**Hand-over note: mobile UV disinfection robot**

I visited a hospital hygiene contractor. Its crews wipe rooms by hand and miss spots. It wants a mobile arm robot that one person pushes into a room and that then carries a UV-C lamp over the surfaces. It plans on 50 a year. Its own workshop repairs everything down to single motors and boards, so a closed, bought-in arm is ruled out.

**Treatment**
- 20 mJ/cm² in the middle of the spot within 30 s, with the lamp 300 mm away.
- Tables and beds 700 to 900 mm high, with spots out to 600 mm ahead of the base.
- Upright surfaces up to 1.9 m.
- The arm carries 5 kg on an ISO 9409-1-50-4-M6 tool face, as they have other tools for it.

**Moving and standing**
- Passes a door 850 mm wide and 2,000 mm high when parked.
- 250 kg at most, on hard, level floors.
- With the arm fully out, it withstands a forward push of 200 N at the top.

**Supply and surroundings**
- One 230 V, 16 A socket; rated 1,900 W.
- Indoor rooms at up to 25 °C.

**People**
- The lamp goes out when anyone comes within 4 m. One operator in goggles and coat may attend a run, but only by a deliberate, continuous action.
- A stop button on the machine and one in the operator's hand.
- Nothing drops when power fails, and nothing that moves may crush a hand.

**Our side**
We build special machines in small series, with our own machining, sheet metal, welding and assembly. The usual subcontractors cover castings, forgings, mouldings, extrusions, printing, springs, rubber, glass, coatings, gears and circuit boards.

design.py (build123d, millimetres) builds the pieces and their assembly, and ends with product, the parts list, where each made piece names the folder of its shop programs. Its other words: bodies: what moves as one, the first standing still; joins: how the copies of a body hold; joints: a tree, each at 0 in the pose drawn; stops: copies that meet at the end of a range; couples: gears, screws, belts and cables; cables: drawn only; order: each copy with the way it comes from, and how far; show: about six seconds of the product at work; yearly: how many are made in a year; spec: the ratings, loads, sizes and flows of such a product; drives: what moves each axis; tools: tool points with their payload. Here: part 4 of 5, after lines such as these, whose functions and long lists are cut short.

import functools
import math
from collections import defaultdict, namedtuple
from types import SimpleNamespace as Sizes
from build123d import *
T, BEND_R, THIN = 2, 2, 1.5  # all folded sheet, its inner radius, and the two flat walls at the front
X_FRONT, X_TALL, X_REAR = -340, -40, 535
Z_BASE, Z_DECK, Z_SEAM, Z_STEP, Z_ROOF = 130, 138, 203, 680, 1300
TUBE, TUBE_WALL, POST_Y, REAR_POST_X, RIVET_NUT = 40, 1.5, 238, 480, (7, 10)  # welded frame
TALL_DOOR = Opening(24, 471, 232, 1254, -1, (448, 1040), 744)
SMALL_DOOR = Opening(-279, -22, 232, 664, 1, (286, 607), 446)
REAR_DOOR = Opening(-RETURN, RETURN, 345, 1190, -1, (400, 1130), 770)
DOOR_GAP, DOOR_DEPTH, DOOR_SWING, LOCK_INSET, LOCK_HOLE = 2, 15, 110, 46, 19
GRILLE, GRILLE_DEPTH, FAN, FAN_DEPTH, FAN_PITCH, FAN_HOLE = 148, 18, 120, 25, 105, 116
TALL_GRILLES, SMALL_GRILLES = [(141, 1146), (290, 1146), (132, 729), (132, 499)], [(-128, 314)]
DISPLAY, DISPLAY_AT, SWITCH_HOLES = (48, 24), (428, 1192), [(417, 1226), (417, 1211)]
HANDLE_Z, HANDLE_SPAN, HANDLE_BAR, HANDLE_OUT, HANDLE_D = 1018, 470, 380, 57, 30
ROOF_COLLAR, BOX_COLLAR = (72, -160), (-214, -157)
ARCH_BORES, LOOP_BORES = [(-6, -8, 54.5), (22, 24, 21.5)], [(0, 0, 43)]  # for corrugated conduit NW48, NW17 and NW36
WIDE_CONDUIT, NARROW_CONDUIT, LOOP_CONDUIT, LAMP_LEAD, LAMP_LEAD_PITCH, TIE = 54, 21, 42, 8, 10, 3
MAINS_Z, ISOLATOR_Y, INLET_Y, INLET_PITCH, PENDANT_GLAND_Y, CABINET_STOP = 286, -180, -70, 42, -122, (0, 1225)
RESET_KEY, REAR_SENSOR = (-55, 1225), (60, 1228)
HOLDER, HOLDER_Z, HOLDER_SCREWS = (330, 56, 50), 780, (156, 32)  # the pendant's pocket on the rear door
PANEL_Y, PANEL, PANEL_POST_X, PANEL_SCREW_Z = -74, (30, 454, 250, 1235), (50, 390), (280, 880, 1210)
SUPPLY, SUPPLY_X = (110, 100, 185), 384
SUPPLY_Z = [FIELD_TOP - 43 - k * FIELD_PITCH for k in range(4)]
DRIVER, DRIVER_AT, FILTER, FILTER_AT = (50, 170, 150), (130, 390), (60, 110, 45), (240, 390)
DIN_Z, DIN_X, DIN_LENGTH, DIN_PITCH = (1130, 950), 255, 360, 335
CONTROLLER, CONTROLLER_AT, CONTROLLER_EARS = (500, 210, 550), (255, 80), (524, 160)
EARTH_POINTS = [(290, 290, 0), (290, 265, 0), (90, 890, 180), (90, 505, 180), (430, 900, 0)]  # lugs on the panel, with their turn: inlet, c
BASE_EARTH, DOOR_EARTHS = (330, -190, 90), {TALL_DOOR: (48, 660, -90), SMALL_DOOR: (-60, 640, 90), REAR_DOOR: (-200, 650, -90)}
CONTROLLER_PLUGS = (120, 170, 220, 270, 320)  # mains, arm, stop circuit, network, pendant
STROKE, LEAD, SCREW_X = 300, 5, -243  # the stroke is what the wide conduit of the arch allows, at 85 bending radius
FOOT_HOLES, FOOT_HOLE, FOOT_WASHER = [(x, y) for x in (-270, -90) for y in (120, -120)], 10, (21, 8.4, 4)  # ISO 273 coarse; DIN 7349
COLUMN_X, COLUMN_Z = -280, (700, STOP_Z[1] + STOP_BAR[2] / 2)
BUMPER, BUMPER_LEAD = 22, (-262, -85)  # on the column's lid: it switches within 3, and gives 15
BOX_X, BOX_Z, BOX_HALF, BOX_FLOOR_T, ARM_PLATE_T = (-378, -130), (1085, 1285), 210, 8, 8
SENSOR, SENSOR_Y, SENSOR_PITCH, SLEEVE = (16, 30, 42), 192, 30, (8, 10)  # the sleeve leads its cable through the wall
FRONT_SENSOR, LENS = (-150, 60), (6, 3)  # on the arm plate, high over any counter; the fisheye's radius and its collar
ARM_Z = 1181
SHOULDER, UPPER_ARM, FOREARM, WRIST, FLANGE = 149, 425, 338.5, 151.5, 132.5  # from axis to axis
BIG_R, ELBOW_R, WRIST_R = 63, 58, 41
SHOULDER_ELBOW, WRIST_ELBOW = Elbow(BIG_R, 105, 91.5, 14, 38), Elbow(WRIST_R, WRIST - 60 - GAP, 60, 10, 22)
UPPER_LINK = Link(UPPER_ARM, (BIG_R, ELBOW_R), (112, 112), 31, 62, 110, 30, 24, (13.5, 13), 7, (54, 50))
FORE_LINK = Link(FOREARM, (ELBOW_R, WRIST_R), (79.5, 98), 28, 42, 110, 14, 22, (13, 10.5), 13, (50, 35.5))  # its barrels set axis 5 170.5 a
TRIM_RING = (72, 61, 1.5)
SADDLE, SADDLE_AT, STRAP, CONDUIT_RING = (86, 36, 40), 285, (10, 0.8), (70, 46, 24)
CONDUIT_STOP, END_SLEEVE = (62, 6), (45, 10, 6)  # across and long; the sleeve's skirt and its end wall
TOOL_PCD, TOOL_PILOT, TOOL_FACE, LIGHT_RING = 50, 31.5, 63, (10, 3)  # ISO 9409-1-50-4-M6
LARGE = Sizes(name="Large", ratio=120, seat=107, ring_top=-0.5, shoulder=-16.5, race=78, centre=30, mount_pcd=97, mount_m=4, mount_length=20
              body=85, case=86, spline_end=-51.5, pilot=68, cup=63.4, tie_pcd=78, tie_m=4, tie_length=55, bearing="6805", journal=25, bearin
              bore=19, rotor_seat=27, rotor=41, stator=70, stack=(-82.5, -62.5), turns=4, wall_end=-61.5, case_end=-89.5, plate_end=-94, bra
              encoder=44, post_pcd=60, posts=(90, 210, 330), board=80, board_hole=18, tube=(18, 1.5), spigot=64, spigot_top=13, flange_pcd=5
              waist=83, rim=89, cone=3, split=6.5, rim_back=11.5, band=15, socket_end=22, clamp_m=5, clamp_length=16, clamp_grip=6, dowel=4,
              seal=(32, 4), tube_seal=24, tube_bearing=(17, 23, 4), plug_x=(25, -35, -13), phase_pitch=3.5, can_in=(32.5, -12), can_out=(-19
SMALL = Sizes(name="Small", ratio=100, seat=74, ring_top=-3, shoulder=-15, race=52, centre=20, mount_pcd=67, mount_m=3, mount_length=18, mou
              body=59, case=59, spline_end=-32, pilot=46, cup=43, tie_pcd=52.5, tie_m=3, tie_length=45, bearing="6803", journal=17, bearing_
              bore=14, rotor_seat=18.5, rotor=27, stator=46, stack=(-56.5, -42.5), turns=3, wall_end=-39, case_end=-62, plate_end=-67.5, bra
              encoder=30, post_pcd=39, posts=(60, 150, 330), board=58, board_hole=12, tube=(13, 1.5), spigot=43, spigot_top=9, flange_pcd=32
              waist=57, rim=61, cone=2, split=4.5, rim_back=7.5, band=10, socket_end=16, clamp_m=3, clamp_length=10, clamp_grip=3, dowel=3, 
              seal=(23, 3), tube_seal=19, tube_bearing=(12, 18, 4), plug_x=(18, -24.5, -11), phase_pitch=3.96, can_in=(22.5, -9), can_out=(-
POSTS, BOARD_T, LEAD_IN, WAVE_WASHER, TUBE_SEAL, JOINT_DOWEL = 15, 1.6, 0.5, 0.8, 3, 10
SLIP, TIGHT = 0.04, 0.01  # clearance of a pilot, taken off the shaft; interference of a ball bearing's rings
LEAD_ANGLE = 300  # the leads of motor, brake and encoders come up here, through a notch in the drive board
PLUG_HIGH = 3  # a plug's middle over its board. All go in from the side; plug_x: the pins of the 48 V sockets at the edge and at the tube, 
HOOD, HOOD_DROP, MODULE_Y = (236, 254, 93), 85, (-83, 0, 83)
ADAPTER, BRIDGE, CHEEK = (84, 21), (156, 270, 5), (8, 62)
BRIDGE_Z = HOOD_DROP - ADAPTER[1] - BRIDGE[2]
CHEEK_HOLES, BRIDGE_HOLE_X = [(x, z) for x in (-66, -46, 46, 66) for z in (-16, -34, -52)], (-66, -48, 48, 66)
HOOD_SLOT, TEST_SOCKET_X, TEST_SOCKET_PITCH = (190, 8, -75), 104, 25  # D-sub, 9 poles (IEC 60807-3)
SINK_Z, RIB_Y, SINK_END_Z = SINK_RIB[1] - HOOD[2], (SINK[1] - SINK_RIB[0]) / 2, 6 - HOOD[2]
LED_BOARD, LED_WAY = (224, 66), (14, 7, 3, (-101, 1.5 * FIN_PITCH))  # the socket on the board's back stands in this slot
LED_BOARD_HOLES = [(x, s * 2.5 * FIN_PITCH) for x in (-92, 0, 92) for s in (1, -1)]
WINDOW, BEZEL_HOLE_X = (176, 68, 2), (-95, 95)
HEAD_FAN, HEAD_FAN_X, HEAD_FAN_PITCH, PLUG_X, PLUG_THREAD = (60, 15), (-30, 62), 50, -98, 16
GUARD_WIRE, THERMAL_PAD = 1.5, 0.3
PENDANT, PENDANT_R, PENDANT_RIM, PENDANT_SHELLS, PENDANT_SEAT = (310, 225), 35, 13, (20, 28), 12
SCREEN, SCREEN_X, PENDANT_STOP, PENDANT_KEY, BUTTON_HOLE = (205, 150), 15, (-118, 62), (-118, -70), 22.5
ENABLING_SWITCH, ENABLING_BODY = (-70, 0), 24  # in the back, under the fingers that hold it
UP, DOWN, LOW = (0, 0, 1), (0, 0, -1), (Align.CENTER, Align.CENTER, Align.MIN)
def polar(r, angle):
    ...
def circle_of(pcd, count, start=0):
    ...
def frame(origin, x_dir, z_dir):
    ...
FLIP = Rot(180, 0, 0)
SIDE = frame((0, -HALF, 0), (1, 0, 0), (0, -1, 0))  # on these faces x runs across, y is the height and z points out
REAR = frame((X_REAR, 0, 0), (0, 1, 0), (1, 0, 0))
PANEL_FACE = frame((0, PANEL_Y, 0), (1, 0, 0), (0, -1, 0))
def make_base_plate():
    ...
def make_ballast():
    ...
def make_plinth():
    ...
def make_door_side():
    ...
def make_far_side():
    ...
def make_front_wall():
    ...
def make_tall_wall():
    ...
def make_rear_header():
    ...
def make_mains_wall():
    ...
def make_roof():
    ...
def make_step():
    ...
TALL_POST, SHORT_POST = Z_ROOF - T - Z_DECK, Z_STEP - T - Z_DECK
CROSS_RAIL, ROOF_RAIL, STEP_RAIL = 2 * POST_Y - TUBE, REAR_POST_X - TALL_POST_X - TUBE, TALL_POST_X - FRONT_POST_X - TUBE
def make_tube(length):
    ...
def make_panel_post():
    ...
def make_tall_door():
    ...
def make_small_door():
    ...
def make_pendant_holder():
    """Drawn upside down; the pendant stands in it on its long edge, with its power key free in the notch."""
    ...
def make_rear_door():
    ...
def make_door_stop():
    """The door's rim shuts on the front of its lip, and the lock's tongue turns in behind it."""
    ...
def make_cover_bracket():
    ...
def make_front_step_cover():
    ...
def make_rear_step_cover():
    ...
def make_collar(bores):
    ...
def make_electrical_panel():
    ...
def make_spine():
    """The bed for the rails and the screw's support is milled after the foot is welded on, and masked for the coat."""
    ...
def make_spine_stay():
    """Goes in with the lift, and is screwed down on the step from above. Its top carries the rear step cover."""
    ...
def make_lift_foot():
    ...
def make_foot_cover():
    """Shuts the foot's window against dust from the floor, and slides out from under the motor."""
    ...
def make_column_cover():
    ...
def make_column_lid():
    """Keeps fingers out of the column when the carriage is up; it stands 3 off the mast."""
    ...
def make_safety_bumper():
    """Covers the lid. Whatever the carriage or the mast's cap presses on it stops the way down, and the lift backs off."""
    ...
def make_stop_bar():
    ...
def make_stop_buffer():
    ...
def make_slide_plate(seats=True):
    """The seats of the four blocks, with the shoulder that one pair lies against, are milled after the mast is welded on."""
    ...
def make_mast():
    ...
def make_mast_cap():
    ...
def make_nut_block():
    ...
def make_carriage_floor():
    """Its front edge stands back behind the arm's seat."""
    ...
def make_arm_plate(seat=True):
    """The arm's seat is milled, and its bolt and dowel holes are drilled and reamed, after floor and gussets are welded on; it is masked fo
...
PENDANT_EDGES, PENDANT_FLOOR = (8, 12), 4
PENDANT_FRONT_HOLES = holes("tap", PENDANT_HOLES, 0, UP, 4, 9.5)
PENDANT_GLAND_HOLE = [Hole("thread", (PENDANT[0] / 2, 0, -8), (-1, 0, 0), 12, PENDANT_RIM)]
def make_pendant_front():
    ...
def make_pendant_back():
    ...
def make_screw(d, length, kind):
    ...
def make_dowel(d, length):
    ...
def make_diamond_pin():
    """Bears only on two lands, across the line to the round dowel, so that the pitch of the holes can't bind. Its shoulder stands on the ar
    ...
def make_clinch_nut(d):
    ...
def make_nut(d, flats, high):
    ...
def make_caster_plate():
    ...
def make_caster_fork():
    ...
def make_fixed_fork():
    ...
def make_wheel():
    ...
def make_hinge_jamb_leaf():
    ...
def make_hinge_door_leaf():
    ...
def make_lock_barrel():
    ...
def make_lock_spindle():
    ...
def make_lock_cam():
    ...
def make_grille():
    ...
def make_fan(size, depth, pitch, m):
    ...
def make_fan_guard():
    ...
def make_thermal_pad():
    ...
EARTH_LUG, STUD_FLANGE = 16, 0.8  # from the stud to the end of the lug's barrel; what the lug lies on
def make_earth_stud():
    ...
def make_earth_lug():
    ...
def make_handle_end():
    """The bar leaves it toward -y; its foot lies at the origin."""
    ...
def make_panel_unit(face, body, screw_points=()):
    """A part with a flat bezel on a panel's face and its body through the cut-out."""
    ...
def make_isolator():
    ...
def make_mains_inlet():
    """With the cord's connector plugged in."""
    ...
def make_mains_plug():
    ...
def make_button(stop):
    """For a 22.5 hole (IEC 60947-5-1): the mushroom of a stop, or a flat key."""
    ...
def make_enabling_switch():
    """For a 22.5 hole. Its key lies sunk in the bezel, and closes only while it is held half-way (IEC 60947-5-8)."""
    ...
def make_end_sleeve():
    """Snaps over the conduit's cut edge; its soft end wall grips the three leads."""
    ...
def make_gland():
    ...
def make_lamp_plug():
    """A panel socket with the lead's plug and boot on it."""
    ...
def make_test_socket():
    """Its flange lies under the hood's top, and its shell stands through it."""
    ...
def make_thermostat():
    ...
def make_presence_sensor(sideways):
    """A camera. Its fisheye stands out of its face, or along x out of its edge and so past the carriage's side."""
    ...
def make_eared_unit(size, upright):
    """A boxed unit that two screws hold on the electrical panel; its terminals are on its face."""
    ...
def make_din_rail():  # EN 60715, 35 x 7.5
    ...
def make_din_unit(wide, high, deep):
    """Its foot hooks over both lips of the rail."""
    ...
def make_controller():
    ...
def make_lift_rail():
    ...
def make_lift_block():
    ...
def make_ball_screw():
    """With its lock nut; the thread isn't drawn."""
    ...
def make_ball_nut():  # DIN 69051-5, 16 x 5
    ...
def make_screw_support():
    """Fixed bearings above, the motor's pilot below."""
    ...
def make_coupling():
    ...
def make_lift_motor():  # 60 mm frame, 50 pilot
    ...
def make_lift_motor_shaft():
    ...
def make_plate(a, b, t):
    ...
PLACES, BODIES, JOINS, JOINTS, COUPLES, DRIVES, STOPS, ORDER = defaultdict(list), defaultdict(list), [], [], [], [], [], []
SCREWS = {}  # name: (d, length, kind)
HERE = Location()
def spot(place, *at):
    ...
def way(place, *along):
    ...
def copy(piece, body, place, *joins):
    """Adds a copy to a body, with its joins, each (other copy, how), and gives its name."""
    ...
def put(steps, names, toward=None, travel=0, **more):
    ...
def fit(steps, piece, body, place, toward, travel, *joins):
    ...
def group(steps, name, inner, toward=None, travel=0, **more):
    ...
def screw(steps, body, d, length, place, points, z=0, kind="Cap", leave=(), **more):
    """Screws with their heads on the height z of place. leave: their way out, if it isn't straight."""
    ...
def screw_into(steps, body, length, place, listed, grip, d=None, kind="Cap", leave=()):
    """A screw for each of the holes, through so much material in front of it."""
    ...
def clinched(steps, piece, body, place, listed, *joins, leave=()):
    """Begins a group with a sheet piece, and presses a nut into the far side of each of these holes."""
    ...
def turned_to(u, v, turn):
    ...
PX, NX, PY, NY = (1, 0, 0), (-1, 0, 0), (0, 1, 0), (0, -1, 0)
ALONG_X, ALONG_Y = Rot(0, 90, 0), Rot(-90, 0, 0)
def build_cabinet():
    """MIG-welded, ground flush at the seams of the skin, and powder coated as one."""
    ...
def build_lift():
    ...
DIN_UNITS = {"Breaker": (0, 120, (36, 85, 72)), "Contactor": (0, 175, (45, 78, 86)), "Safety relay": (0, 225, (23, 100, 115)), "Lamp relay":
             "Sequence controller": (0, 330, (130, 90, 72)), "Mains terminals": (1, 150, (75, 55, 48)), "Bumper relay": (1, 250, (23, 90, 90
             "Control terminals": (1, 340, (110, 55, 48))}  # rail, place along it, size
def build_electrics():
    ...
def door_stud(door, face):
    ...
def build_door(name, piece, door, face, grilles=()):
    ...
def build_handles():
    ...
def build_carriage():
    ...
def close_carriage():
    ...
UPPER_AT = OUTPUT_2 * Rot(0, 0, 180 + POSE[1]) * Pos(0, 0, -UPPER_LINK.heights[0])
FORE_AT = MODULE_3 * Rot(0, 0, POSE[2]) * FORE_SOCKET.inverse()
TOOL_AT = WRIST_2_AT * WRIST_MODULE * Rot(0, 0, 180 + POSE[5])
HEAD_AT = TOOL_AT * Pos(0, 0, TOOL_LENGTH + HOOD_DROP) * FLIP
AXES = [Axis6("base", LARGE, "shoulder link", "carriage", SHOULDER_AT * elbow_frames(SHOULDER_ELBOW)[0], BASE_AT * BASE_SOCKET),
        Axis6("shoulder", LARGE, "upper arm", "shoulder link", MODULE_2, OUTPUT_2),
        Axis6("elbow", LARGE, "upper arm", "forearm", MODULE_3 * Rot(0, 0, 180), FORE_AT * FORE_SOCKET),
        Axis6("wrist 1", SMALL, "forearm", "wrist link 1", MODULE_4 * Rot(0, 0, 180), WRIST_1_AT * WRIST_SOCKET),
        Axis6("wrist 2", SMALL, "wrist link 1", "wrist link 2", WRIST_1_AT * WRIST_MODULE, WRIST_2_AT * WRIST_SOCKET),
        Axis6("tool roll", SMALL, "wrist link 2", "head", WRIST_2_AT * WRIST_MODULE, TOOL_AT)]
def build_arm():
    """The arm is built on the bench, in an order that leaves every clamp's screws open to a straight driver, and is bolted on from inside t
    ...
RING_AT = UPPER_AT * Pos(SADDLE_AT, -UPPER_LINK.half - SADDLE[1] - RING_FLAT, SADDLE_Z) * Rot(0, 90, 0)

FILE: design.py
def build_head():
    steps, at = [], HEAD_AT
    up, down = way(at, *UP), way(at, *DOWN)
    fit(ORDER, "Adapter", "head", at * Pos(0, 0, BRIDGE_Z + BRIDGE[2]), down, 20)
    fit(ORDER, "Bridge", "head", at * Pos(0, 0, BRIDGE_Z), down, 20)
    screw(ORDER, "head", 6, 35, at * FLIP, circle_of(TOOL_PCD, 4, 45), -BRIDGE_Z)
    clinched(steps, "Lamp hood", "head", at, HOOD_HOLES, leave=[way(at, 0, 0, -HOOD[2] - 10)])
    put(steps, [copy("Lamp fan", "head", at * Pos(*p, 0)) for p in HEAD_FANS], up, 20)
    put(steps, [copy("Fan guard", "head", at * Pos(*p, HEAD_FAN[1])) for p in HEAD_FANS], up, 10)
    screw(steps, "head", 3, 20, at, HEAD_FAN_POINTS, HEAD_FAN[1] + GUARD_WIRE)
    for y in MODULE_Y:
        fit(steps, "Lamp plug", "head", at * Pos(PLUG_X, y, 0), up, 20)
        fit(steps, "Lamp plug nut", "head", at * Pos(PLUG_X, y, -T - 4), down, 15)
        fit(steps, "Test socket", "head", at * Pos(TEST_SOCKET_X, y, -T), down, 15)
    screw(steps, "head", 3, 6, at, TEST_SOCKET_POINTS, kind="Button")
    for y in MODULE_Y:
        aside, sink = [], at * Pos(0, y, SINK_Z)
        fit(aside, "Heat sink", "head", sink, None, 0)
        fit(aside, "Thermal pad", "head", sink, down, 20)
        fit(aside, "LED board", "head", sink * FLIP * Pos(0, 0, THERMAL_PAD), down, 20)
        screw(aside, "head", 3, 6, sink * FLIP, LED_BOARD_HOLES, THERMAL_PAD + BOARD_T, "Button")
        group(steps, f"LED module {len(PLACES['Heat sink'])}", aside, down, 60)
    screw_into(steps, "head", 8, at, HOOD_END_HOLES, 0, 3, "Button")
    aside = []
    bezel = fit(aside, "Bezel", "head", at * Pos(0, 0, -HOOD[2]), None, 0)
    put(aside, [copy("Window", "head", at * Pos(0, y, -HOOD[2]), (bezel, "glue")) for y in MODULE_Y], up, 10)  # UV-proof silicone
    group(steps, "bezel", aside, down, 20)
    screw(steps, "head", 3, 8, at * FLIP, BEZEL_POINTS, HOOD[2] + T, "Button")
    for s in (1, -1):
        cheek = at * frame((0, s * HOOD[1] / 2, 0), (-s, 0, 0), (0, s, 0))
        fit(steps, "Cheek", "head", cheek, way(cheek, *UP), 20)
        screw(steps, "head", 4, 12, cheek, CHEEK_HOLES, CHEEK[0], "Button")
    group(ORDER, "lamp", steps, down, 120)
    for k, s in enumerate((1, -1)):
        screw(ORDER, "head", 4, 12, at, BRIDGE_POINTS[k::2], BRIDGE_Z + BRIDGE[2], leave=[way(at, 0, 150 * s, 0)])


PENDANT_AT = REAR * Pos(0, HOLDER_Z + T + PENDANT[1] / 2, T + 0.5 + PENDANT_SHELLS[1])
PLUG_AT = frame((600, 900, 18.5), PY, NX)  # the mains cord's plug, on the floor


def build_pendant():
    steps, at = [], PENDANT_AT
    up, down, top = way(at, *UP), way(at, *DOWN), PENDANT_SHELLS[0]
    front = fit(steps, "Pendant front", "rear door", at, None, 0)
    fit(steps, "Touch screen", "rear door", at * Pos(SCREEN_X, 0, top - PENDANT_FLOOR - 12), down, 30, (front, "glue"))
    for piece, p in (("Stop button", PENDANT_STOP), ("Power key", PENDANT_KEY)):
        fit(steps, piece, "rear door", at * Pos(*p, top), up, 40)
        fit(steps, "Button nut", "rear door", at * Pos(*p, top - PENDANT_FLOOR - 5), down, 30)
    back, key = [], at * Pos(*ENABLING_SWITCH, -PENDANT_SHELLS[1]) * FLIP
    fit(back, "Pendant back", "rear door", at, None, 0, ("Pendant holder-1", "rests"))
    fit(back, "Enabling switch", "rear door", key, down, 30)
    fit(back, "Button nut", "rear door", key * Pos(0, 0, -PENDANT_FLOOR - 5), up, 30)
    group(steps, "pendant back", back, down, 30)
    screw_into(steps, "rear door", 20, at, PENDANT_FRONT_HOLES, PENDANT_SEAT)
    gland = at * Pos(*PENDANT_GLAND_HOLE[0].at) * ALONG_X
    fit(steps, "Cable gland", "rear door", gland, way(gland, *UP), 15)
    group(ORDER, "pendant", steps, path=[[0, 0, HOLDER[2] + 10], [100, 0, 0]])
    fit(ORDER, "Mains plug", "cabinet", PLUG_AT, UP, 50)


CONDUIT_END = frame((-968, -262, 1497), (-0.25, 1, 0), (-1, -0.25, 0.15))  # z runs on toward the head; the leads lie side by side along x


def dress_conduit():
    """The stop is clipped into a groove of the loop's conduit, and hangs it in the ring; the sleeve sits on its end."""
    fit(ORDER, "Conduit stop", "upper arm", RING_AT * Pos(0, 0, CONDUIT_RING[2] / 2), way(RING_AT, *UP), 20, ("Conduit ring-1", "rests"))
    fit(ORDER, "End sleeve", "forearm", CONDUIT_END, way(CONDUIT_END, *UP), 20)


door_stops = {}
build_cabinet()
build_lift()
build_electrics()
build_handles()
build_door("tall door", "Tall door", TALL_DOOR, SIDE, TALL_GRILLES)
build_door("small door", "Small door", SMALL_DOOR, SIDE, SMALL_GRILLES)
build_door("rear door", "Rear door", REAR_DOOR, REAR)
build_carriage()
build_arm()
close_carriage()
build_head()
dress_conduit()
build_pendant()

# ---------------------------------------------------------------- cables; those inside
# The conduits are corrugated, the panel's wires are tied in looms, and the leads end in crimped plugs; all are drawn plain
CABLES = []
BLACK, GREY_LEAD, BLUE, RED, EARTH = "black rubber", "#8f9298 plastic", "blue plastic", "red plastic", "#9ac23a plastic"


def lead(d, finish, *stretches):
    CABLES.append({"d": d, "finish": finish, "through": [point for stretch in stretches for point in stretch]})


def on(body, at, *points):
    """Points on one body; one of six numbers has a direction."""
    return [[body, spot(at, *p[:3]), *([way(at, *Vector(p[3:]).normalized())] if p[3:] else [])] for p in points]


def run(body, at, d, *corners):
    """Straight from corner to corner, with a bend of a good three diameters' radius at each."""
    corners = [Vector(c) for c in corners]
    ways = [(b - a).normalized() for a, b in zip(corners, corners[1:])]
    points = [(*corners[0], *ways[0])]
    for corner, a, b in zip(corners[1:], ways, ways[1:]):
        tangent = 3.2 * d * math.tan(math.radians(a.get_angle(b)) / 2)
        points += [(*corner - a * tangent, *a), (*corner + b * tangent, *b)]
    return on(body, at, *points, (*corners[-1], *ways[-1]))


def wire(d, finish, body, at, *corners):
    lead(d, finish, run(body, at, d, *corners))


def pair(d, body, at, apart, *corners):
    """Two single wires side by side."""
    for s, finish in ((0.5, RED), (-0.5, BLACK)):
        wire(d, finish, body, at * Pos(Vector(apart) * s), *corners)


def backward(stretch):
    return [[body, p, *([-c for c in w] for w in rest)] for body, p, *rest in stretch[::-1]]


def terminal(piece, side, across=0, depth=22):
    """On the panel: a spot on the top (1) or bottom (-1) of a unit on the DIN rail."""
    row, u, size = DIN_UNITS[piece]
    return u + across, DIN_Z[row] + side * size[1] / 2, depth


def supply_terminal(k, up, depth):
    return SUPPLY_X - SUPPLY[0] / 2, SUPPLY_Z[k] + up, depth


def driver_terminal(side, across, depth):
    return DRIVER_AT[0] + across, DRIVER_AT[1] + side * DRIVER[1] / 2, depth


def panel_lug(k):
    return tuple((turned_to(*EARTH_POINTS[k]) * Pos(EARTH_LUG, 0, 2.5)).position)


def controller_plug(k, aside=0):
    return CONTROLLER_PLUGS[k] + aside, Z_DECK + CONTROLLER[2] + 25, PANEL_Y - CONTROLLER_AT[1]


def square(start, *legs):
    """Corners from start, one coordinate changed at a time: ("u", 120), ("v", 800), ("w", 30)."""
    corners = [start]
    for axis, to in legs:
        corners.append(tuple(to if a == axis else c for a, c in zip("uvw", corners[-1])))
    return corners


def across(a, b, axis, level):
    """From a to b on the panel, by way of a level of one coordinate."""
    return [a, square(a, (axis, level))[-1], square(b, (axis, level))[-1], b]


def wire_cabinet():
    def panel(d, finish, corners):
        wire(d, finish, "cabinet", PANEL_FACE, *corners)

    inlet, isolator, filter_top = (X_REAR - 25, MAINS_Z, PANEL_Y - INLET_Y), (X_REAR - 45, MAINS_Z, PANEL_Y - ISOLATOR_Y), FILTER_AT[1] + FILTER[1] / 2
    lead(9, BLACK, on("cabinet", REAR, (INLET_Y, MAINS_Z, 60, *UP)), on("cabinet", HERE, (680, -60, 200), (700, -150, 40), (620, -300, 4.5), (520, -340, 4.5), (500, -220, 4.5), (600, -90, 14), (760, 250, 4.5),
                                                                         (890, 560, 4.5), (870, 860, 4.5), (950, 1120, 4.5), (840, 1180, 4.5), (760, 930, 8)), on("cabinet", PLUG_AT, (0, 0, -45, *UP)))
    panel(7, BLACK, across(inlet, isolator, "u", X_REAR - 71))
    panel(3, EARTH, square(panel_lug(0), ("u", inlet[0])))
    panel(3, EARTH, square(panel_lug(1), ("u", BASE_EARTH[0]), ("w", 60), ("v", Z_DECK + STUD_FLANGE + 2.5), ("w", PANEL_Y - BASE_EARTH[1] - EARTH_LUG)))
    panel(7, BLACK, square((X_REAR - 28, MAINS_Z + 24.75, isolator[2]), ("v", 1030), ("w", 36), ("u", 120), ("v", terminal("Breaker", -1)[1])))
    panel(7, BLACK, square(terminal("Breaker", 1, 0, 35), ("v", 1205), ("u", 65), ("v", 500), ("u", FILTER_AT[0]), ("v", filter_top)))
    panel(7, BLACK, square((FILTER_AT[0], filter_top - FILTER[1], 22), ("v", 300), ("u", 168), ("v", terminal("Mains terminals", -1)[1])))
    panel(7, BLACK, across(terminal("Mains terminals", -1, -30), controller_plug(0), "v", 780))
    panel(6, BLACK, [terminal("Mains terminals", -1, -15), driver_terminal(1, 5, 22)])
    panel(6, BLACK, square(terminal("Mains terminals", -1, 32), ("v", 560), ("u", 295), ("v", SUPPLY_Z[3] + 20), ("u", supply_terminal(3, 0, 0)[0])))
    panel(6, BLACK, [terminal("Mains terminals", 1, 20), terminal("Contactor", -1, -5)])
    panel(6, BLACK, square(terminal("Contactor", -1, 15, 54), ("v", SUPPLY_Z[0]), ("u", supply_terminal(0, 0, 0)[0])))
    for k in (0, 1):
        panel(6, BLACK, across(supply_terminal(k, -25, 75), supply_terminal(k + 1, 25, 75), "u", 300))
    panel(4, BLUE, square(supply_terminal(3, -20, 60), ("u", 312), ("v", 880), ("w", 22), ("v", terminal("Control terminals", -1)[1])))
    panel(4, BLUE, [terminal("Control terminals", 1, -10), terminal("Sequence controller", -1)])
    panel(4, BLUE, across(terminal("Control terminals", 1, -48), terminal("Safety relay", -1, 5), "v", 1005))
    panel(4, BLUE, across(terminal("Control terminals", 1, -40, 30), terminal("Lamp relay", -1, -5, 30), "v", 1015))
    panel(4, RED, across(terminal("Safety relay", 1, -5), terminal("Lamp relay", 1, 5), "v", 1200))  # the contactor's coil is fed through these three in a row
    panel(4, RED, across(terminal("Lamp relay", 1, -5, 40), terminal("Sequence controller", 1, -45, 40), "v", 1205))
    panel(4, RED, across(terminal("Sequence controller", 1, -30, 12), terminal("Contactor", 1, 10, 12), "v", 1215))
    panel(4, GREY_LEAD, square(terminal("Sequence controller", -1, -35, 15), ("v", 1040), ("u", 272), ("v", SUPPLY_Z[0] + 30), ("u", supply_terminal(0, 0, 0)[0])))  # enable and dimming
    for k in (0, 1):
        panel(4, GREY_LEAD, across(supply_terminal(k, -30, 40), supply_terminal(k + 1, 30, 40), "u", 305))
    for (y, z), deep, u, end in ((RESET_KEY, 32, 470, terminal("Lamp relay", 1, 5, 54)), (REAR_SENSOR, SLEEVE[1], 460, terminal("Lamp relay", 1, -5, 66))):
        panel(4, RED, square((X_REAR - deep, z, PANEL_Y - y), ("u", u), ("w", end[2]), ("u", end[0]), ("v", end[1])))
    u, v, w = controller_plug(2, -8)
    panel(4, RED, square(terminal("Lamp relay", -1, 5, 66), ("v", 1050), ("w", 100), ("v", 825), ("u", u), ("w", w), ("v", v)))  # the pendant's enabling switch
    end = terminal("Bumper relay", 1, -5, 48)
    panel(4, RED, square((BUMPER_LEAD[0], COLUMN_Z[1] - 2, PANEL_Y - BUMPER_LEAD[1]), ("v", 585), ("w", end[2]), ("u", 72), ("v", 1050), ("u", end[0]), ("v", end[1])))
    panel(4, BLUE, across(terminal("Control terminals", 1, -20, 36), terminal("Bumper relay", 1, 5, 36), "v", 1030))
    panel(4, RED, across(terminal("Bumper relay", -1, 5, 60), driver_terminal(1, -10, 60), "v", 500))
    panel(4, RED, across(terminal("Safety relay", -1, -5, 66), controller_plug(2), "v", 810))
    panel(4, RED, across(terminal("Safety relay", -1, 5, 75), driver_terminal(1, 0, 75), "v", 520))
    panel(4, RED, square((X_REAR - 32, CABINET_STOP[1], PANEL_Y), ("u", 480), ("w", 60), ("u", 230), ("v", terminal("Safety relay", 1)[1])))
    panel(5, GREY_LEAD, across(terminal("Sequence controller", -1, -60, 45), controller_plug(3), "v", 780))
    panel(4, GREY_LEAD, across(terminal("Sequence controller", -1, -52, 45), driver_terminal(1, 15, 45), "v", 540))
    for d, z, depth in ((7, 235, 86), (5, 185, 106)):  # lift motor: power and brake, encoder
        panel(d, "orange plastic", square(driver_terminal(-1, 0, depth), ("v", z), ("u", SCREW_X), ("w", PANEL_Y + 28.6)))
    spare = [(830 + x, 20 + y, 3 + k) for k, (x, y) in enumerate(circle_of(330, 6, 180) * 3)]  # the pendant's lead is 4.5 m long; the rest of it lies coiled on the floor
    lead(6, BLACK, on("rear door", PENDANT_AT, (PENDANT[0] / 2 - 50, 0, -8, *PX), (PENDANT[0] / 2 + 22, 0, -8, *PX)),
         on("rear door", HERE, (572, 235, 850), (580, 250, 650)), on("cabinet", HERE, (605, 235, 300), (640, 190, 50), *spare, (710, -60, 14), (680, -130, 70), (630, -126, 240)),
         run("cabinet", PANEL_FACE, 6, *square((X_REAR + 30, MAINS_Z, PANEL_Y - PENDANT_GLAND_Y), ("u", 498), ("v", 750), ("w", controller_plug(4)[2]), ("u", CONTROLLER_PLUGS[4]), ("v", controller_plug(4)[1]))))
    pair(2, "rear door", PENDANT_AT, (0, 2.5, 0), (PENDANT[0] / 2 - 50, 0, -8), (80, 0, -8), (80, 0, 4))
    for x, y in (PENDANT_STOP, PENDANT_KEY):
        pair(1.5, "rear door", PENDANT_AT, (0, 3, 0), (-40, y, 4), (-40, y, -8), (x + 10, y, -8))
    pair(1.5, "rear door", PENDANT_AT, (0, 3, 0), (*ENABLING_SWITCH, ENABLING_BODY - PENDANT_SHELLS[1]), (*ENABLING_SWITCH, 4))


def wire_doors():
    """Each loom and earth wire crosses to its door along the hinge, in a bight."""
    inside, edge = -T - FAN_DEPTH / 2, FAN / 2
    a, b, c, d = TALL_GRILLES
    lead(5, BLUE, run("cabinet", PANEL_FACE, 5, *square(terminal("Control terminals", 1, -30), ("v", 1020), ("w", 140), ("u", 55), ("w", 195), ("v", 990))),
         on("cabinet", SIDE, (66, 930, -75)), run("tall door", SIDE, 5, (55, 870, -24), (55, 820, inside), (c[0], 820, inside), (c[0], c[1] + edge, inside)))
    switch, display = (SWITCH_HOLES[0][0] - 7, SWITCH_HOLES[1][1] + 12, -8), (DISPLAY_AT[0] - DISPLAY[0] / 2 + 1.5, DISPLAY_AT[1], inside)
    for corners in ([(c[0], c[1] - edge, inside), (d[0], d[1] + edge, inside)], [(a[0] + 20, c[1] + edge, inside), (a[0] + 20, a[1] - edge, inside)], [(a[0] + edge, a[1], inside), (b[0] - edge, b[1], inside)],
                    [(b[0] + edge, display[1], inside), display], square((b[0] + edge, b[1] + 30, switch[2]), ("u", 380), ("v", switch[1]), ("u", switch[0]))):
        wire(4, BLUE, "tall door", SIDE, *corners)
    (u, v), = SMALL_GRILLES
    lead(4, BLUE, run("cabinet", PANEL_FACE, 4, *square(terminal("Control terminals", -1, -45), ("v", 880), ("w", 110), ("u", 40), ("v", 570), ("u", -52), ("w", 195), ("v", 540))),
         on("cabinet", SIDE, (-64, 480, -75)), run("small door", SIDE, 4, (-52, 420, -24), (-52, 380, inside), (-52, v, inside), (u + edge, v, inside)))
    for body, door, face, corners, bight in (
            ("tall door", TALL_DOOR, SIDE, square(panel_lug(2), ("u", 48), ("w", 190), ("v", 860)), (52, 790, -80)),
            ("small door", SMALL_DOOR, SIDE, square(panel_lug(3), ("u", 20), ("w", 110), ("v", 440), ("u", -80), ("w", 190), ("v", 470)), (-84, 530, -80)),
            ("rear door", REAR_DOOR, REAR, square(panel_lug(4), ("u", 492), ("w", 128), ("v", 860)), (-195, 790, -90))):
        z = STUD_FLANGE + 2.5
        lead(3, EARTH, run("cabinet", PANEL_FACE, 3, *corners), on("cabinet", face, bight), on(body, door_stud(door, face), (EARTH_LUG + 30, 0, z + 14), (EARTH_LUG, 0, z, *NX)))


ARCH_TIES = {"cabinet": frame((-40, -165, 1530), (0.15, 0.8, 0.6), (-1, 0, 0.25)), "carriage": frame((-248, -163, 1392), (0.4, 0.9, 0.2), (0.5, 0, -1))}  # on the wide conduit; x points to the narrow one
TIED_APART = (WIDE_CONDUIT + NARROW_CONDUIT) / 2


def tie_arch():
    """Two nylon cable ties hold the arch's conduits together; their straps are drawn round"""
    wide = [(*polar((WIDE_CONDUIT + TIE) / 2, a), 0) for a in range(60, 301, 40)]
    narrow = [(TIED_APART + x, y, 0) for x, y in (polar((NARROW_CONDUIT + TIE) / 2, a) for a in (-60, 0, 60))]
    for body, at in ARCH_TIES.items():
        lead(TIE, "#3a3b40 plastic", on(body, at, *wide, *narrow, wide[0]))


def arch(k, aside=0):
    """The way of the wide (0) or the narrow (1) conduit from the roof, through both ties, to the carriage."""
    (x, y, _), at = ARCH_BORES[k], Pos(0, aside, 0)
    (x0, y0), (x1, y1) = ((u + x, v + y) for u, v in (ROOF_COLLAR, BOX_COLLAR))
    rise, fall = ([(x0 + 6, y0, 1420, *UP)], [(-170, -162, 1545, *NX), (-270, -162, 1460, 0.1, 0, -1)]) if k == 0 else (
        [(80, -130, 1440, -0.3, 0, 1)], [(-160, -120, 1597), (-285, -118, 1590), (-348, -116, 1530, *DOWN), (-300, -120, 1462)])
    first, second = (on(body, at * tie, (k * TIED_APART, 0, 0, *UP)) for body, tie in ARCH_TIES.items())
    return (on("cabinet", at, (x0, y0, Z_ROOF - 8, *UP), (x0, y0, Z_ROOF + 34, *UP), *rise) + first + on("carriage", at, *fall) + second
            + on("carriage", at, (x1, y1, BOX_Z[1] + 34, *DOWN), (x1, y1, BOX_Z[1] - 8, *DOWN)))


def loop(aside=0):
    """The way of the conduit from under the carriage to the head. The bight hangs by the stop on the ring of the upper arm, so its weight is off the leads and the end can't draw back out. Where elbow
    and wrist ask more, the leads, which the end sleeve grips, pull it on through the ring with some 10 N. The joints turn all round, as on the bare arm; with the head on, the controller's limits keep
    wrist 1 within 135 of the drawn pose, and the other two within 90."""
    at, through = Pos(0, aside, 0), CONDUIT_RING[2] / 2 + CONDUIT_STOP[1]
    return (on("carriage", at, (*BOX_COLLAR, BOX_Z[0] + 14, *DOWN), (*BOX_COLLAR, 1030, *DOWN), (-280, -170, 850), (-362, -195, 730), (-465, -225, 560), (-625, -255, 462, -1, -0.1, 0))
            + on("upper arm", at, (-790, -270, 650, *UP), (-762, -260, 831), (-690, -240, 1027), (-662, -222, 1184)) + on("upper arm", at * RING_AT, (0, 0, -14, *UP), (0, 0, through, *UP))
            + on("forearm", at, (-835, -222, 1458)) + on("forearm", CONDUIT_END, (aside, 0, 0, *UP)))


def to_roof(k, aside, d, *corners):
    """From the panel up to a conduit's bore in the roof."""
    u, w = ROOF_COLLAR[0] + ARCH_BORES[k][0], PANEL_Y - ROOF_COLLAR[1] - ARCH_BORES[k][1] - aside
    level = corners[-1][1]
    return run("cabinet", PANEL_FACE, d, *corners, (u, level, w), (u, Z_ROOF - 20, w))


def wire_lamps():
    for d, way_of in ((WIDE_CONDUIT, arch(0)), (NARROW_CONDUIT, arch(1)), (LOOP_CONDUIT, loop())):
        lead(d, "black plastic", way_of)
    for k, y in enumerate(MODULE_Y):
        aside = LAMP_LEAD_PITCH * (k - 1)
        round_wrist = ([(-1040, -258, 1490), (-1095, -218, 1442)], [(-1040, -262, 1497), (-1066, -205, 1478), (-1068, -140, 1461)], [(-1045, -268, 1490), (-1090, -215, 1468), (-1062, -140, 1480), (-1042, -75, 1486)])[k]
        lead(LAMP_LEAD, GREY_LEAD, to_roof(0, aside, LAMP_LEAD, *square(supply_terminal(k, 0, 120 + 15 * k), ("u", 280 - 12 * k), ("v", 865 + 12 * k))), arch(0, aside), loop(aside),
             on("forearm", CONDUIT_END, (aside, 0, END_SLEEVE[2] + 2, *UP)), on("head", HERE, *round_wrist), on("head", HEAD_AT, (PLUG_X, y, 84, *DOWN)))
        x, v = LED_WAY[3]
        slack = ((PLUG_X + 18, 0, -32, *PX), (-20, 0, -32, *PX), (-4, 15, -36, *PY), (-20, 30, -40, *NX), (x + 18, v, -42, *NX), (x, v, -60, *DOWN))  # lets the module down 100, to be unplugged
        lead(4, RED, on("head", HEAD_AT * Pos(0, y, 0), (PLUG_X, 0, -14, *DOWN), *slack, (x, v, SINK_Z - THERMAL_PAD, *DOWN)))
        wire(2.5, BLUE, "head", HEAD_AT * Pos(0, y, 0), *across((PLUG_X, -5, -14), (TEST_SOCKET_X, -5, -T - 10), "w", -28))
        for x, aside in zip(HEAD_FAN_X, (-2, 2)):
            pair(1.2, "head", HEAD_AT * Pos(0, y, 0), (0, 1.5, 0), *across((PLUG_X + 4, aside, -14), (x, aside, 0), "w", -25))


def board_top(m):
    return m.brake_end - POSTS - BOARD_T


def on_board(m, at, high=PLUG_HIGH):
    """A place on the drive board, in the module's frame."""
    return at[0], -at[1], board_top(m) - high


def through_joint(k, d, aside, socket):
    """From a socket that faces the board's centre hole, over its edge and down the output tube."""
    _, m, housed, driven, at, _ = AXES[k]
    return run(housed, at, d, on_board(m, socket), (0, aside, board_top(m) - 2 * d), (0, aside, m.brake_end + 5)) + on(driven, at, (0, aside, m.spigot_top - 6, *UP))


def edge_plug(k, socket):
    _, m, housed, _, at, _ = AXES[k]
    return on(housed, at, (*on_board(m, socket), *PX))


def wire_arm():
    """48 V and the bus pass from board to board. Each joint's twist lies in its output tube; every plug passes the tube that its lead runs in."""
    for d, finish, s in ((4, RED, -1), (2.5, BLUE, 1)):
        aside, wide = s * (3.5 - d / 2), 4 * s

        def joint(k):
            m = AXES[k].m
            return through_joint(k, d, aside, (m.plug_x[1], 0) if s < 0 else m.can_out)

        def edge(k):
            m = AXES[k].m
            return edge_plug(k, (m.plug_x[0], 0) if s < 0 else m.can_in)

        feed = to_roof(1, -3.5 * s, d, *square(controller_plug(1, -3.5 * s), ("v", 830 - wide), ("w", 100), ("v", 865 - wide)))
        x, y = BOX_COLLAR[0] + ARCH_BORES[1][0], BOX_COLLAR[1] + ARCH_BORES[1][1] - 3.5 * s
        inside = run("carriage", HERE, d, (x, y, BOX_Z[1] - 20), (x, y, ARM_Z - 3 * s), (x, 0, ARM_Z - 3 * s), (BOX_X[0] + 40, 0, ARM_Z - 3 * s))
        lead(d, finish, feed, arch(1, -3.5 * s), inside, backward(joint(0)))
        lead(d, finish, edge(0), backward(joint(1)))
        lead(d, finish, edge(1), on("upper arm", UPPER_AT, (100, wide, -13, *PX), (UPPER_ARM - 100, wide, -13, *PX)), backward(edge(2)))
        lead(d, finish, joint(2), run("forearm", FORE_AT, d, (0, aside, 50), (0, aside, 15), (100, -wide, 15), (FOREARM - 75, -wide, 11)), backward(edge(3)))
        for k in (3, 4):
            lead(d, finish, joint(k), backward(edge(k + 1)))
    x, y, back = BOX_COLLAR[0] + ARCH_BORES[1][0] + 5, BOX_COLLAR[1] + ARCH_BORES[1][1], BOX_X[0] + SLEEVE[1]
    near = run("carriage", HERE, 4, (x, y, BOX_Z[1] - 20), (x, y, ARM_Z + 20), (x, -SENSOR_Y, ARM_Z + 20), (x - 70, -SENSOR_Y, ARM_Z + 20), (x - 110, -SENSOR_Y, ARM_Z), (back, -SENSOR_Y, ARM_Z))
    lead(4, RED, to_roof(1, 0, 4, *square(terminal("Lamp relay", 1, 0, 78), ("v", 1240))), arch(1), near)
    wire(4, RED, "carriage", HERE, *across((back, -SENSOR_Y, ARM_Z), (back, SENSOR_Y, ARM_Z), "u", x + 20))
    wire(4, RED, "carriage", HERE, *across((back, SENSOR_Y, ARM_Z), (back, -FRONT_SENSOR[0], ARM_Z + FRONT_SENSOR[1]), "u", back + 30))
    x, _, z = LIGHT_LEAD_HOLE[0].at
    for s, finish in ((1, RED), (-1, BLACK)):
        lead(1.2, finish, through_joint(5, 1.2, 0.7 * s, (SMALL.ring_plug[0] + 0.6 * s, SMALL.ring_plug[1])), on("head", TOOL_AT, (-7, 0.7 * s, z, *NX), (x, 0.7 * s, z, *NX)))
    for _, m, housed, _, at, _ in AXES:
        def to_socket(x, y, z, socket):
            end = on_board(m, socket)
            return (x, y, z), (x, y, end[2]), end

        x, y = polar(m.lead_r, LEAD_ANGLE)
        for (u, v), pin in zip(circle_of(0.44 * m.lead_d, 3, 60), (-1, 0, 1)):
            wire(m.phase_wire, "orange plastic", housed, at, *to_socket(x + u, y + v, m.stack[0] - m.turns, (m.plug_x[2], pin * m.phase_pitch - y)))
        pair(1.2, housed, at, (1.3, 0, 0), *to_socket(m.brake_plug[0], y + 2, m.brake_end, m.brake_plug))
        wire(2, BLUE, housed, at, *to_socket(*polar(m.lead_r - m.lead_d / 2 + 0.5, LEAD_ANGLE), m.brake_end - 7, m.encoder_plug))


wire_cabinet()
wire_doors()
wire_lamps()
tie_arch()
wire_arm()


def copies(name, piece):
    return [place * piece for place in PLACES[name]]


if __name__ == "__main__":
    assembly = Compound(children=[
        *copies("Base plate", make_base_plate()),  # Base plate
        *copies("Plinth", make_plinth()),  # Plinth
        *copies("Door side", make_door_side()),  # Door side
        *copies("Far side", make_far_side()),  # Far side
        *copies("Front wall", make_front_wall()),  # Front wall
        *copies("Tall wall", make_tall_wall()),  # Tall wall
        *copies("Mains wall", make_mains_wall()),  # Mains wall
        *copies("Rear header", make_rear_header()),  # Rear header
        *copies("Step", make_step()),  # Step
        *copies("Roof", make_roof()),  # Roof
        *copies("Door stop", make_door_stop()),  # Door stop
        *copies("Tall door", make_tall_door()),  # Tall door
        *copies("Small door", make_small_door()),  # Small door

        *copies("Rear door", make_rear_door()),  # Rear door
        *copies("Front step cover", make_front_step_cover()),  # Front step cover
        *copies("Rear step cover", make_rear_step_cover()),  # Rear step cover
        *copies("Carriage hood", make_carriage_hood()),  # Carriage hood
        *copies("Short post", make_tube(SHORT_POST)),  # Short post
        *copies("Tall post", make_tube(TALL_POST)),  # Tall post
        *copies("Cross rail", make_tube(CROSS_RAIL)),  # Cross rail
        *copies("Step rail", make_tube(STEP_RAIL)),  # Step rail
        *copies("Roof rail", make_tube(ROOF_RAIL)),  # Roof rail
        *copies("Panel post", make_panel_post()),  # Panel post
        *copies("Cover bracket", make_cover_bracket()),  # Cover bracket
        *copies("Ballast", make_ballast()),  # Ballast
        *copies("Pendant holder", make_pendant_holder()),  # Pendant holder
        *copies("Carriage floor", make_carriage_floor()),  # Carriage floor
        *copies("Arm plate", make_arm_plate()),  # Arm plate
        *copies("Gusset", make_gusset()),  # Gusset
        *copies("Spine stay", make_spine_stay()),  # Spine stay
        *copies("Column cover", make_column_cover()),  # Column cover
        *copies("Column lid", make_column_lid()),  # Column lid
        *copies("Lift foot", make_lift_foot()),  # Lift foot
        *copies("Foot cover", make_foot_cover()),  # Foot cover
        *copies("Spine", make_spine()),  # Spine
        *copies("Slide plate", make_slide_plate()),  # Slide plate
        *copies("Mast", make_mast()),  # Mast
        *copies("Mast cap", make_mast_cap()),  # Mast cap
        *copies("Stop bar", make_stop_bar()),  # Stop bar
        *copies("Stop buffer", make_stop_buffer()),  # Stop buffer
        *copies("Safety bumper", make_safety_bumper()),  # Safety bumper
        *copies("Nut block", make_nut_block()),  # Nut block
        *copies("Electrical panel", make_electrical_panel()),  # Electrical panel
        *copies("Arch collar", make_collar(ARCH_BORES)),  # Arch collar
        *copies("Loop collar", make_collar(LOOP_BORES)),  # Loop collar
        *copies("Arm base", make_arm_base()),  # Arm base
        *copies("Shoulder link", make_shoulder_link()),  # Shoulder link
        *copies("Upper arm", make_upper_arm()),  # Upper arm
        *copies("Forearm", make_forearm()),  # Forearm
        *copies("Wrist link", make_wrist_link()),  # Wrist link
        *copies("Shoulder cap", make_corner_cap(SHOULDER_ELBOW)),  # Shoulder cap
        *copies("Wrist cap", make_corner_cap(WRIST_ELBOW)),  # Wrist cap
        *copies("Upper arm cover", make_link_cover(UPPER_LINK)),  # Upper arm cover
        *copies("Forearm cover", make_link_cover(FORE_LINK)),  # Forearm cover
        *copies("Shoulder cap gasket", make_cap_gasket(SHOULDER_ELBOW)),  # Shoulder cap gasket
        *copies("Wrist cap gasket", make_cap_gasket(WRIST_ELBOW)),  # Wrist cap gasket
        *copies("Upper arm cover gasket", make_cover_gasket(UPPER_LINK)),  # Upper arm cover gasket
        *copies("Forearm cover gasket", make_cover_gasket(FORE_LINK)),  # Forearm cover gasket
        *copies("Shoulder clamp", make_clamp(LARGE, BIG_R)),  # Shoulder clamp
        *copies("Elbow clamp", make_clamp(LARGE, ELBOW_R)),  # Elbow clamp
        *copies("Wrist clamp", make_clamp(SMALL, WRIST_R)),  # Wrist clamp
        *copies("Trim ring", make_ring(*TRIM_RING)),  # Trim ring
        *copies("Tool flange", make_tool_flange()),  # Tool flange
        *copies("Conduit saddle", make_conduit_saddle()),  # Conduit saddle
        *copies("Conduit ring", make_conduit_ring()),  # Conduit ring
        *copies("Large motor housing", make_motor_housing(LARGE)),  # Large motor housing
        *copies("Large end plate", make_end_plate(LARGE)),  # Large end plate
        *copies("Large rotor shaft", make_rotor_shaft(LARGE)),  # Large rotor shaft
        *copies("Large output flange", make_output_flange(LARGE)),  # Large output flange
        *copies("Large output tube", make_output_tube(LARGE)),  # Large output tube
        *copies("Large drive board", make_drive_board(LARGE)),  # Large drive board
        *copies("Large output bearing outer ring", make_bearing_outer_ring(LARGE)),  # Large output bearing outer ring
        *copies("Large output bearing inner ring", make_bearing_inner_ring(LARGE)),  # Large output bearing inner ring
        *copies("Large circular spline", make_circular_spline(LARGE)),  # Large circular spline
        *copies("Large flexspline", make_flexspline(LARGE)),  # Large flexspline
        *copies("Large wave generator", make_wave_generator(LARGE)),  # Large wave generator
        *copies("Large stator", make_stator(LARGE)),  # Large stator
        *copies("Large rotor", make_rotor(LARGE)),  # Large rotor
        *copies("Large brake", make_brake(LARGE)),  # Large brake
        *copies("Large brake disc", make_brake_disc(LARGE)),  # Large brake disc
        *copies("Large motor encoder ring", make_ring(LARGE.encoder, LARGE.journal - 1, 3)),  # Large motor encoder ring
        *copies("Large output encoder ring", make_output_encoder_ring(LARGE)),  # Large output encoder ring
        *copies("Large encoder reader", make_encoder_reader(LARGE)),  # Large encoder reader
        *copies("Large wave washer", make_wave_washer(LARGE)),  # Large wave washer
        *copies("Large lead bush", make_lead_bush(LARGE)),  # Large lead bush
        *copies("Large bearing outer ring", make_ball_bearing_ring(LARGE, True)),  # Large bearing outer ring
        *copies("Large bearing inner ring", make_ball_bearing_ring(LARGE, False)),  # Large bearing inner ring
        *copies("Large tube bearing outer ring", make_tube_bearing_ring(LARGE, True)),  # Large tube bearing outer ring
        *copies("Large tube bearing inner ring", make_tube_bearing_ring(LARGE, False)),  # Large tube bearing inner ring
        *copies("Large shaft seal", make_lip_seal(LARGE.journal + TIGHT, *LARGE.seal)),  # Large shaft seal
        *copies("Large tube seal", make_lip_seal(LARGE.tube[0] + TIGHT, LARGE.tube_seal, TUBE_SEAL)),  # Large tube seal
        *copies("Small motor housing", make_motor_housing(SMALL)),  # Small motor housing
        *copies("Small end plate", make_end_plate(SMALL)),  # Small end plate
        *copies("Small rotor shaft", make_rotor_shaft(SMALL)),  # Small rotor shaft
        *copies("Small output flange", make_output_flange(SMALL)),  # Small output flange
        *copies("Small output tube", make_output_tube(SMALL)),  # Small output tube
        *copies("Small drive board", make_drive_board(SMALL)),  # Small drive board
        *copies("Small output bearing outer ring", make_bearing_outer_ring(SMALL)),  # Small output bearing outer ring
        *copies("Small output bearing inner ring", make_bearing_inner_ring(SMALL)),  # Small output bearing inner ring
        *copies("Small circular spline", make_circular_spline(SMALL)),  # Small circular spline
        *copies("Small flexspline", make_flexspline(SMALL)),  # Small flexspline
        *copies("Small wave generator", make_wave_generator(SMALL)),  # Small wave generator
        *copies("Small stator", make_stator(SMALL)),  # Small stator
        *copies("Small rotor", make_rotor(SMALL)),  # Small rotor
        *copies("Small brake", make_brake(SMALL)),  # Small brake
        *copies("Small brake disc", make_brake_disc(SMALL)),  # Small brake disc
        *copies("Small motor encoder ring", make_ring(SMALL.encoder, SMALL.journal - 1, 3)),  # Small motor encoder ring
        *copies("Small output encoder ring", make_output_encoder_ring(SMALL)),  # Small output encoder ring
        *copies("Small encoder reader", make_encoder_reader(SMALL)),  # Small encoder reader
        *copies("Small wave washer", make_wave_washer(SMALL)),  # Small wave washer
        *copies("Small lead bush", make_lead_bush(SMALL)),  # Small lead bush
        *copies("Small bearing outer ring", make_ball_bearing_ring(SMALL, True)),  # Small bearing outer ring
        *copies("Small bearing inner ring", make_ball_bearing_ring(SMALL, False)),  # Small bearing inner ring
        *copies("Small tube bearing outer ring", make_tube_bearing_ring(SMALL, True)),  # Small tube bearing outer ring
        *copies("Small tube bearing inner ring", make_tube_bearing_ring(SMALL, False)),  # Small tube bearing inner ring
        *copies("Small shaft seal", make_lip_seal(SMALL.journal + TIGHT, *SMALL.seal)),  # Small shaft seal
        *copies("Small tube seal", make_lip_seal(SMALL.tube[0] + TIGHT, SMALL.tube_seal, TUBE_SEAL)),  # Small tube seal
        *copies("Adapter", make_adapter()),  # Adapter
        *copies("Bridge", make_bridge()),  # Bridge
        *copies("Cheek", make_cheek()),  # Cheek
        *copies("Lamp hood", make_lamp_hood()),  # Lamp hood
        *copies("Bezel", make_bezel()),  # Bezel
        *copies("Heat sink", make_heat_sink()),  # Heat sink
        *copies("LED board", make_led_board()),  # LED board
        *copies("Pendant front", make_pendant_front()),  # Pendant front
        *copies("Pendant back", make_pendant_back()),  # Pendant back
        *copies("Shoulder band", make_band(LARGE, BIG_R)),  # Shoulder band
        *copies("Elbow band", make_band(LARGE, ELBOW_R)),  # Elbow band
        *copies("Wrist band", make_band(SMALL, WRIST_R)),  # Wrist band
        *copies("Light ring", make_light_ring()),  # Light ring
        *copies("Clamp band", make_strap()),  # Clamp band
        *copies("Clamp worm", make_strap_worm()),  # Clamp worm
        *copies("Conduit stop", make_ring(CONDUIT_STOP[0], LOOP_CONDUIT, CONDUIT_STOP[1])),  # Conduit stop
        *copies("End sleeve", make_end_sleeve()),  # End sleeve
        *copies("Caster plate", make_caster_plate()),  # Caster plate
        *copies("Caster fork", make_caster_fork()),  # Caster fork
        *copies("Caster wheel", make_wheel()),  # Caster wheel
        *copies("Fixed caster fork", make_fixed_fork()),  # Fixed caster fork
        *copies("Fixed caster wheel", make_wheel()),  # Fixed caster wheel
        *copies("Hinge jamb leaf", make_hinge_jamb_leaf()),  # Hinge jamb leaf
        *copies("Hinge door leaf", make_hinge_door_leaf()),  # Hinge door leaf
        *copies("Lock barrel", make_lock_barrel()),  # Lock barrel
        *copies("Lock spindle", make_lock_spindle()),  # Lock spindle
        *copies("Lock cam", make_lock_cam()),  # Lock cam
        *copies("Lock nut", make_nut(LOCK_HOLE, 22, 4)),  # Lock nut
        *copies("Grille", make_grille()),  # Grille
        *copies("Door fan", make_fan(FAN, FAN_DEPTH, FAN_PITCH, 4)),  # Door fan
        *copies("Handle end", make_handle_end()),  # Handle end
        *copies("Handle bar", make_ring(HANDLE_D, HANDLE_D - 4, HANDLE_BAR + 24)),  # Handle bar
        *copies("Temperature display", make_panel_unit((*DISPLAY, 3), (DISPLAY[0] - 3, DISPLAY[1] - 2, 55))),  # Temperature display
        *copies("Thermostat", make_thermostat()),  # Thermostat
        *copies("Isolator", make_isolator()),  # Isolator
        *copies("Mains inlet", make_mains_inlet()),  # Mains inlet
        *copies("Mains plug", make_mains_plug()),  # Mains plug
        *copies("Cable gland", make_gland()),  # Cable gland
        *copies("Gland nut", make_nut(12, 15, 5)),  # Gland nut
        *copies("Stop button", make_button(True)),  # Stop button
        *copies("Power key", make_button(False)),  # Power key
        *copies("Reset key", make_button(False)),  # Reset key
        *copies("Enabling switch", make_enabling_switch()),  # Enabling switch
        *copies("Button nut", make_nut(22, 27, 5)),  # Button nut
        *copies("Touch screen", make_plate(SCREEN[0] + 12, SCREEN[1] + 12, 12)),  # Touch screen
        *copies("Presence sensor", make_presence_sensor(False)),  # Presence sensor
        *copies("Side sensor", make_presence_sensor(True)),  # Side sensor
        *copies("LED supply", make_eared_unit(SUPPLY, False)),  # LED supply
        *copies("Logic supply", make_eared_unit(SUPPLY, False)),  # Logic supply
        *copies("Lift driver", make_eared_unit(DRIVER, True)),  # Lift driver
        *copies("Mains filter", make_eared_unit(FILTER, True)),  # Mains filter
        *copies("DIN rail", make_din_rail()),  # DIN rail
        *copies("Breaker", make_din_unit(*DIN_UNITS["Breaker"][2])),  # Breaker
        *copies("Contactor", make_din_unit(*DIN_UNITS["Contactor"][2])),  # Contactor
        *copies("Safety relay", make_din_unit(*DIN_UNITS["Safety relay"][2])),  # Safety relay
        *copies("Lamp relay", make_din_unit(*DIN_UNITS["Lamp relay"][2])),  # Lamp relay
        *copies("Bumper relay", make_din_unit(*DIN_UNITS["Bumper relay"][2])),  # Bumper relay
        *copies("Sequence controller", make_din_unit(*DIN_UNITS["Sequence controller"][2])),  # Sequence controller
        *copies("Mains terminals", make_din_unit(*DIN_UNITS["Mains terminals"][2])),  # Mains terminals
        *copies("Control terminals", make_din_unit(*DIN_UNITS["Control terminals"][2])),  # Control terminals
        *copies("Arm controller", make_controller()),  # Arm controller
        *copies("Lift rail", make_lift_rail()),  # Lift rail
        *copies("Lift block", make_lift_block()),  # Lift block
        *copies("Ball screw", make_ball_screw()),  # Ball screw
        *copies("Ball nut", make_ball_nut()),  # Ball nut
        *copies("Screw support", make_screw_support()),  # Screw support
        *copies("Coupling", make_coupling()),  # Coupling
        *copies("Lift motor", make_lift_motor()),  # Lift motor
        *copies("Lift motor shaft", make_lift_motor_shaft()),  # Lift motor shaft
        *copies("Lamp fan", make_fan(*HEAD_FAN, HEAD_FAN_PITCH, 3)),  # Lamp fan
        *copies("Lamp plug", make_lamp_plug()),  # Lamp plug
        *copies("Lamp plug nut", make_nut(PLUG_THREAD, 19, 4)),  # Lamp plug nut
        *copies("Test socket", make_test_socket()),  # Test socket
        *copies("Window", make_plate(*WINDOW)),  # Window
        *copies("Fan guard", make_fan_guard()),  # Fan guard
        *copies("Thermal pad", make_thermal_pad()),  # Thermal pad
        *copies("Earth lug", make_earth_lug()),  # Earth lug
        *copies("Rivet nut", make_ring(RIVET_NUT[0] + 0.04, 5, RIVET_NUT[1])),  # Rivet nut
        *copies("Earth stud", make_earth_stud()),  # Earth stud
        *copies("Nut M4", make_nut(4, 7, 3.2)),  # Nut M4
        *copies("Clinch nut M3", make_clinch_nut(3)),  # Clinch nut M3
        *copies("Clinch nut M4", make_clinch_nut(4)),  # Clinch nut M4
        *copies("Clinch nut M6", make_clinch_nut(6)),  # Clinch nut M6
        *copies("Foot washer", make_ring(*FOOT_WASHER)),  # Foot washer
        *copies("Diamond pin", make_diamond_pin()),  # Diamond pin
        *copies("Dowel 3x10", make_dowel(SMALL.dowel, JOINT_DOWEL)),  # Dowel 3x10
        *copies("Dowel 4x10", make_dowel(LARGE.dowel, JOINT_DOWEL)),  # Dowel 4x10
        *copies("Dowel 6x12", make_dowel(6, 12)),  # Dowel 6x12
        *copies("Dowel 6x20", make_dowel(6, 20)),  # Dowel 6x20
        *copies("Button screw M3x6", make_screw(*SCREWS["Button screw M3x6"])),  # Button screw M3x6
        *copies("Button screw M3x8", make_screw(*SCREWS["Button screw M3x8"])),  # Button screw M3x8
        *copies("Button screw M4x6", make_screw(*SCREWS["Button screw M4x6"])),  # Button screw M4x6
        *copies("Button screw M4x8", make_screw(*SCREWS["Button screw M4x8"])),  # Button screw M4x8
        *copies("Button screw M4x10", make_screw(*SCREWS["Button screw M4x10"])),  # Button screw M4x10
        *copies("Button screw M4x12", make_screw(*SCREWS["Button screw M4x12"])),  # Button screw M4x12
        *copies("Button screw M5x25", make_screw(*SCREWS["Button screw M5x25"])),  # Button screw M5x25
        *copies("Cap screw M2.5x20", make_screw(*SCREWS["Cap screw M2.5x20"])),  # Cap screw M2.5x20
        *copies("Cap screw M3x8", make_screw(*SCREWS["Cap screw M3x8"])),  # Cap screw M3x8
        *copies("Cap screw M3x10", make_screw(*SCREWS["Cap screw M3x10"])),  # Cap screw M3x10
        *copies("Cap screw M3x18", make_screw(*SCREWS["Cap screw M3x18"])),  # Cap screw M3x18
        *copies("Cap screw M3x20", make_screw(*SCREWS["Cap screw M3x20"])),  # Cap screw M3x20
        *copies("Cap screw M3x45", make_screw(*SCREWS["Cap screw M3x45"])),  # Cap screw M3x45
        *copies("Cap screw M4x6", make_screw(*SCREWS["Cap screw M4x6"])),  # Cap screw M4x6
        *copies("Cap screw M4x10", make_screw(*SCREWS["Cap screw M4x10"])),  # Cap screw M4x10
        *copies("Cap screw M4x12", make_screw(*SCREWS["Cap screw M4x12"])),  # Cap screw M4x12
        *copies("Cap screw M4x14", make_screw(*SCREWS["Cap screw M4x14"])),  # Cap screw M4x14
        *copies("Cap screw M4x16", make_screw(*SCREWS["Cap screw M4x16"])),  # Cap screw M4x16
        *copies("Cap screw M4x20", make_screw(*SCREWS["Cap screw M4x20"])),  # Cap screw M4x20
        *copies("Cap screw M4x35", make_screw(*SCREWS["Cap screw M4x35"])),  # Cap screw M4x35
        *copies("Cap screw M4x55", make_screw(*SCREWS["Cap screw M4x55"])),  # Cap screw M4x55
        *copies("Cap screw M5x8", make_screw(*SCREWS["Cap screw M5x8"])),  # Cap screw M5x8
        *copies("Cap screw M5x16", make_screw(*SCREWS["Cap screw M5x16"])),  # Cap screw M5x16
        *copies("Cap screw M5x20", make_screw(*SCREWS["Cap screw M5x20"])),  # Cap screw M5x20
        *copies("Cap screw M6x10", make_screw(*SCREWS["Cap screw M6x10"])),  # Cap screw M6x10
        *copies("Cap screw M6x18", make_screw(*SCREWS["Cap screw M6x18"])),  # Cap screw M6x18
        *copies("Cap screw M6x30", make_screw(*SCREWS["Cap screw M6x30"])),  # Cap screw M6x30
        *copies("Cap screw M6x35", make_screw(*SCREWS["Cap screw M6x35"])),  # Cap screw M6x35
        *copies("Cap screw M8x12", make_screw(*SCREWS["Cap screw M8x12"])),  # Cap screw M8x12
        *copies("Cap screw M8x20", make_screw(*SCREWS["Cap screw M8x20"])),  # Cap screw M8x20
        *copies("Cap screw M8x60", make_screw(*SCREWS["Cap screw M8x60"])),  # Cap screw M8x60
        *copies("Cap screw M8x70", make_screw(*SCREWS["Cap screw M8x70"])),  # Cap screw M8x70
        *copies("Set screw M5x10", make_screw(*SCREWS["Set screw M5x10"])),  # Set screw M5x10
        *copies("Set screw M5x20", make_screw(*SCREWS["Set screw M5x20"])),  # Set screw M5x20
    ])

# ---------------------------------------------------------------- the product
S235, DC01, GALVANISED = "mild steel S235", "steel DC01", "galvanised steel DX51D"
AL, AL_HARD, AL_SHEET, A356, POM, EPDM = "aluminium 6061-T6", "aluminium 7075-T6", "aluminium 5052-H32", "aluminium A356", "acetal (POM)", "rubber EPDM"
WHITE, GREY, ORANGE, JET, BLACK_PLASTIC = "#e9e8e6 paint", "#46474a paint", "#e8603c paint", "#1f2024 paint", "black plastic"
REDUCER = {"Large": "strain wave reducer size 25, 120:1, high-torque type (140 N m mean, 217 peak), 52 long with its sealed crossed-roller bearing and O-ring", "Small": "strain wave reducer size 17, 100:1, with sealed crossed-roller bearing and O-ring"}
MOTOR = {"Large": "frameless servo motor 70 x 20, 48 V 530 W, 1.4 N m at 3600 rpm, 0.25 N m per root watt, potted", "Small": "frameless servo motor 46 x 14, 48 V 110 W"}
BRAKE = {"Large": "spring-applied brake 48 V 9 W, 2.5 N m", "Small": "spring-applied brake 48 V 4 W, 0.6 N m"}
SWIVEL_CASTER, FIXED_CASTER = "swivel castor 100 mm with brake, 150 kg", "fixed castor 100 mm, 150 kg"
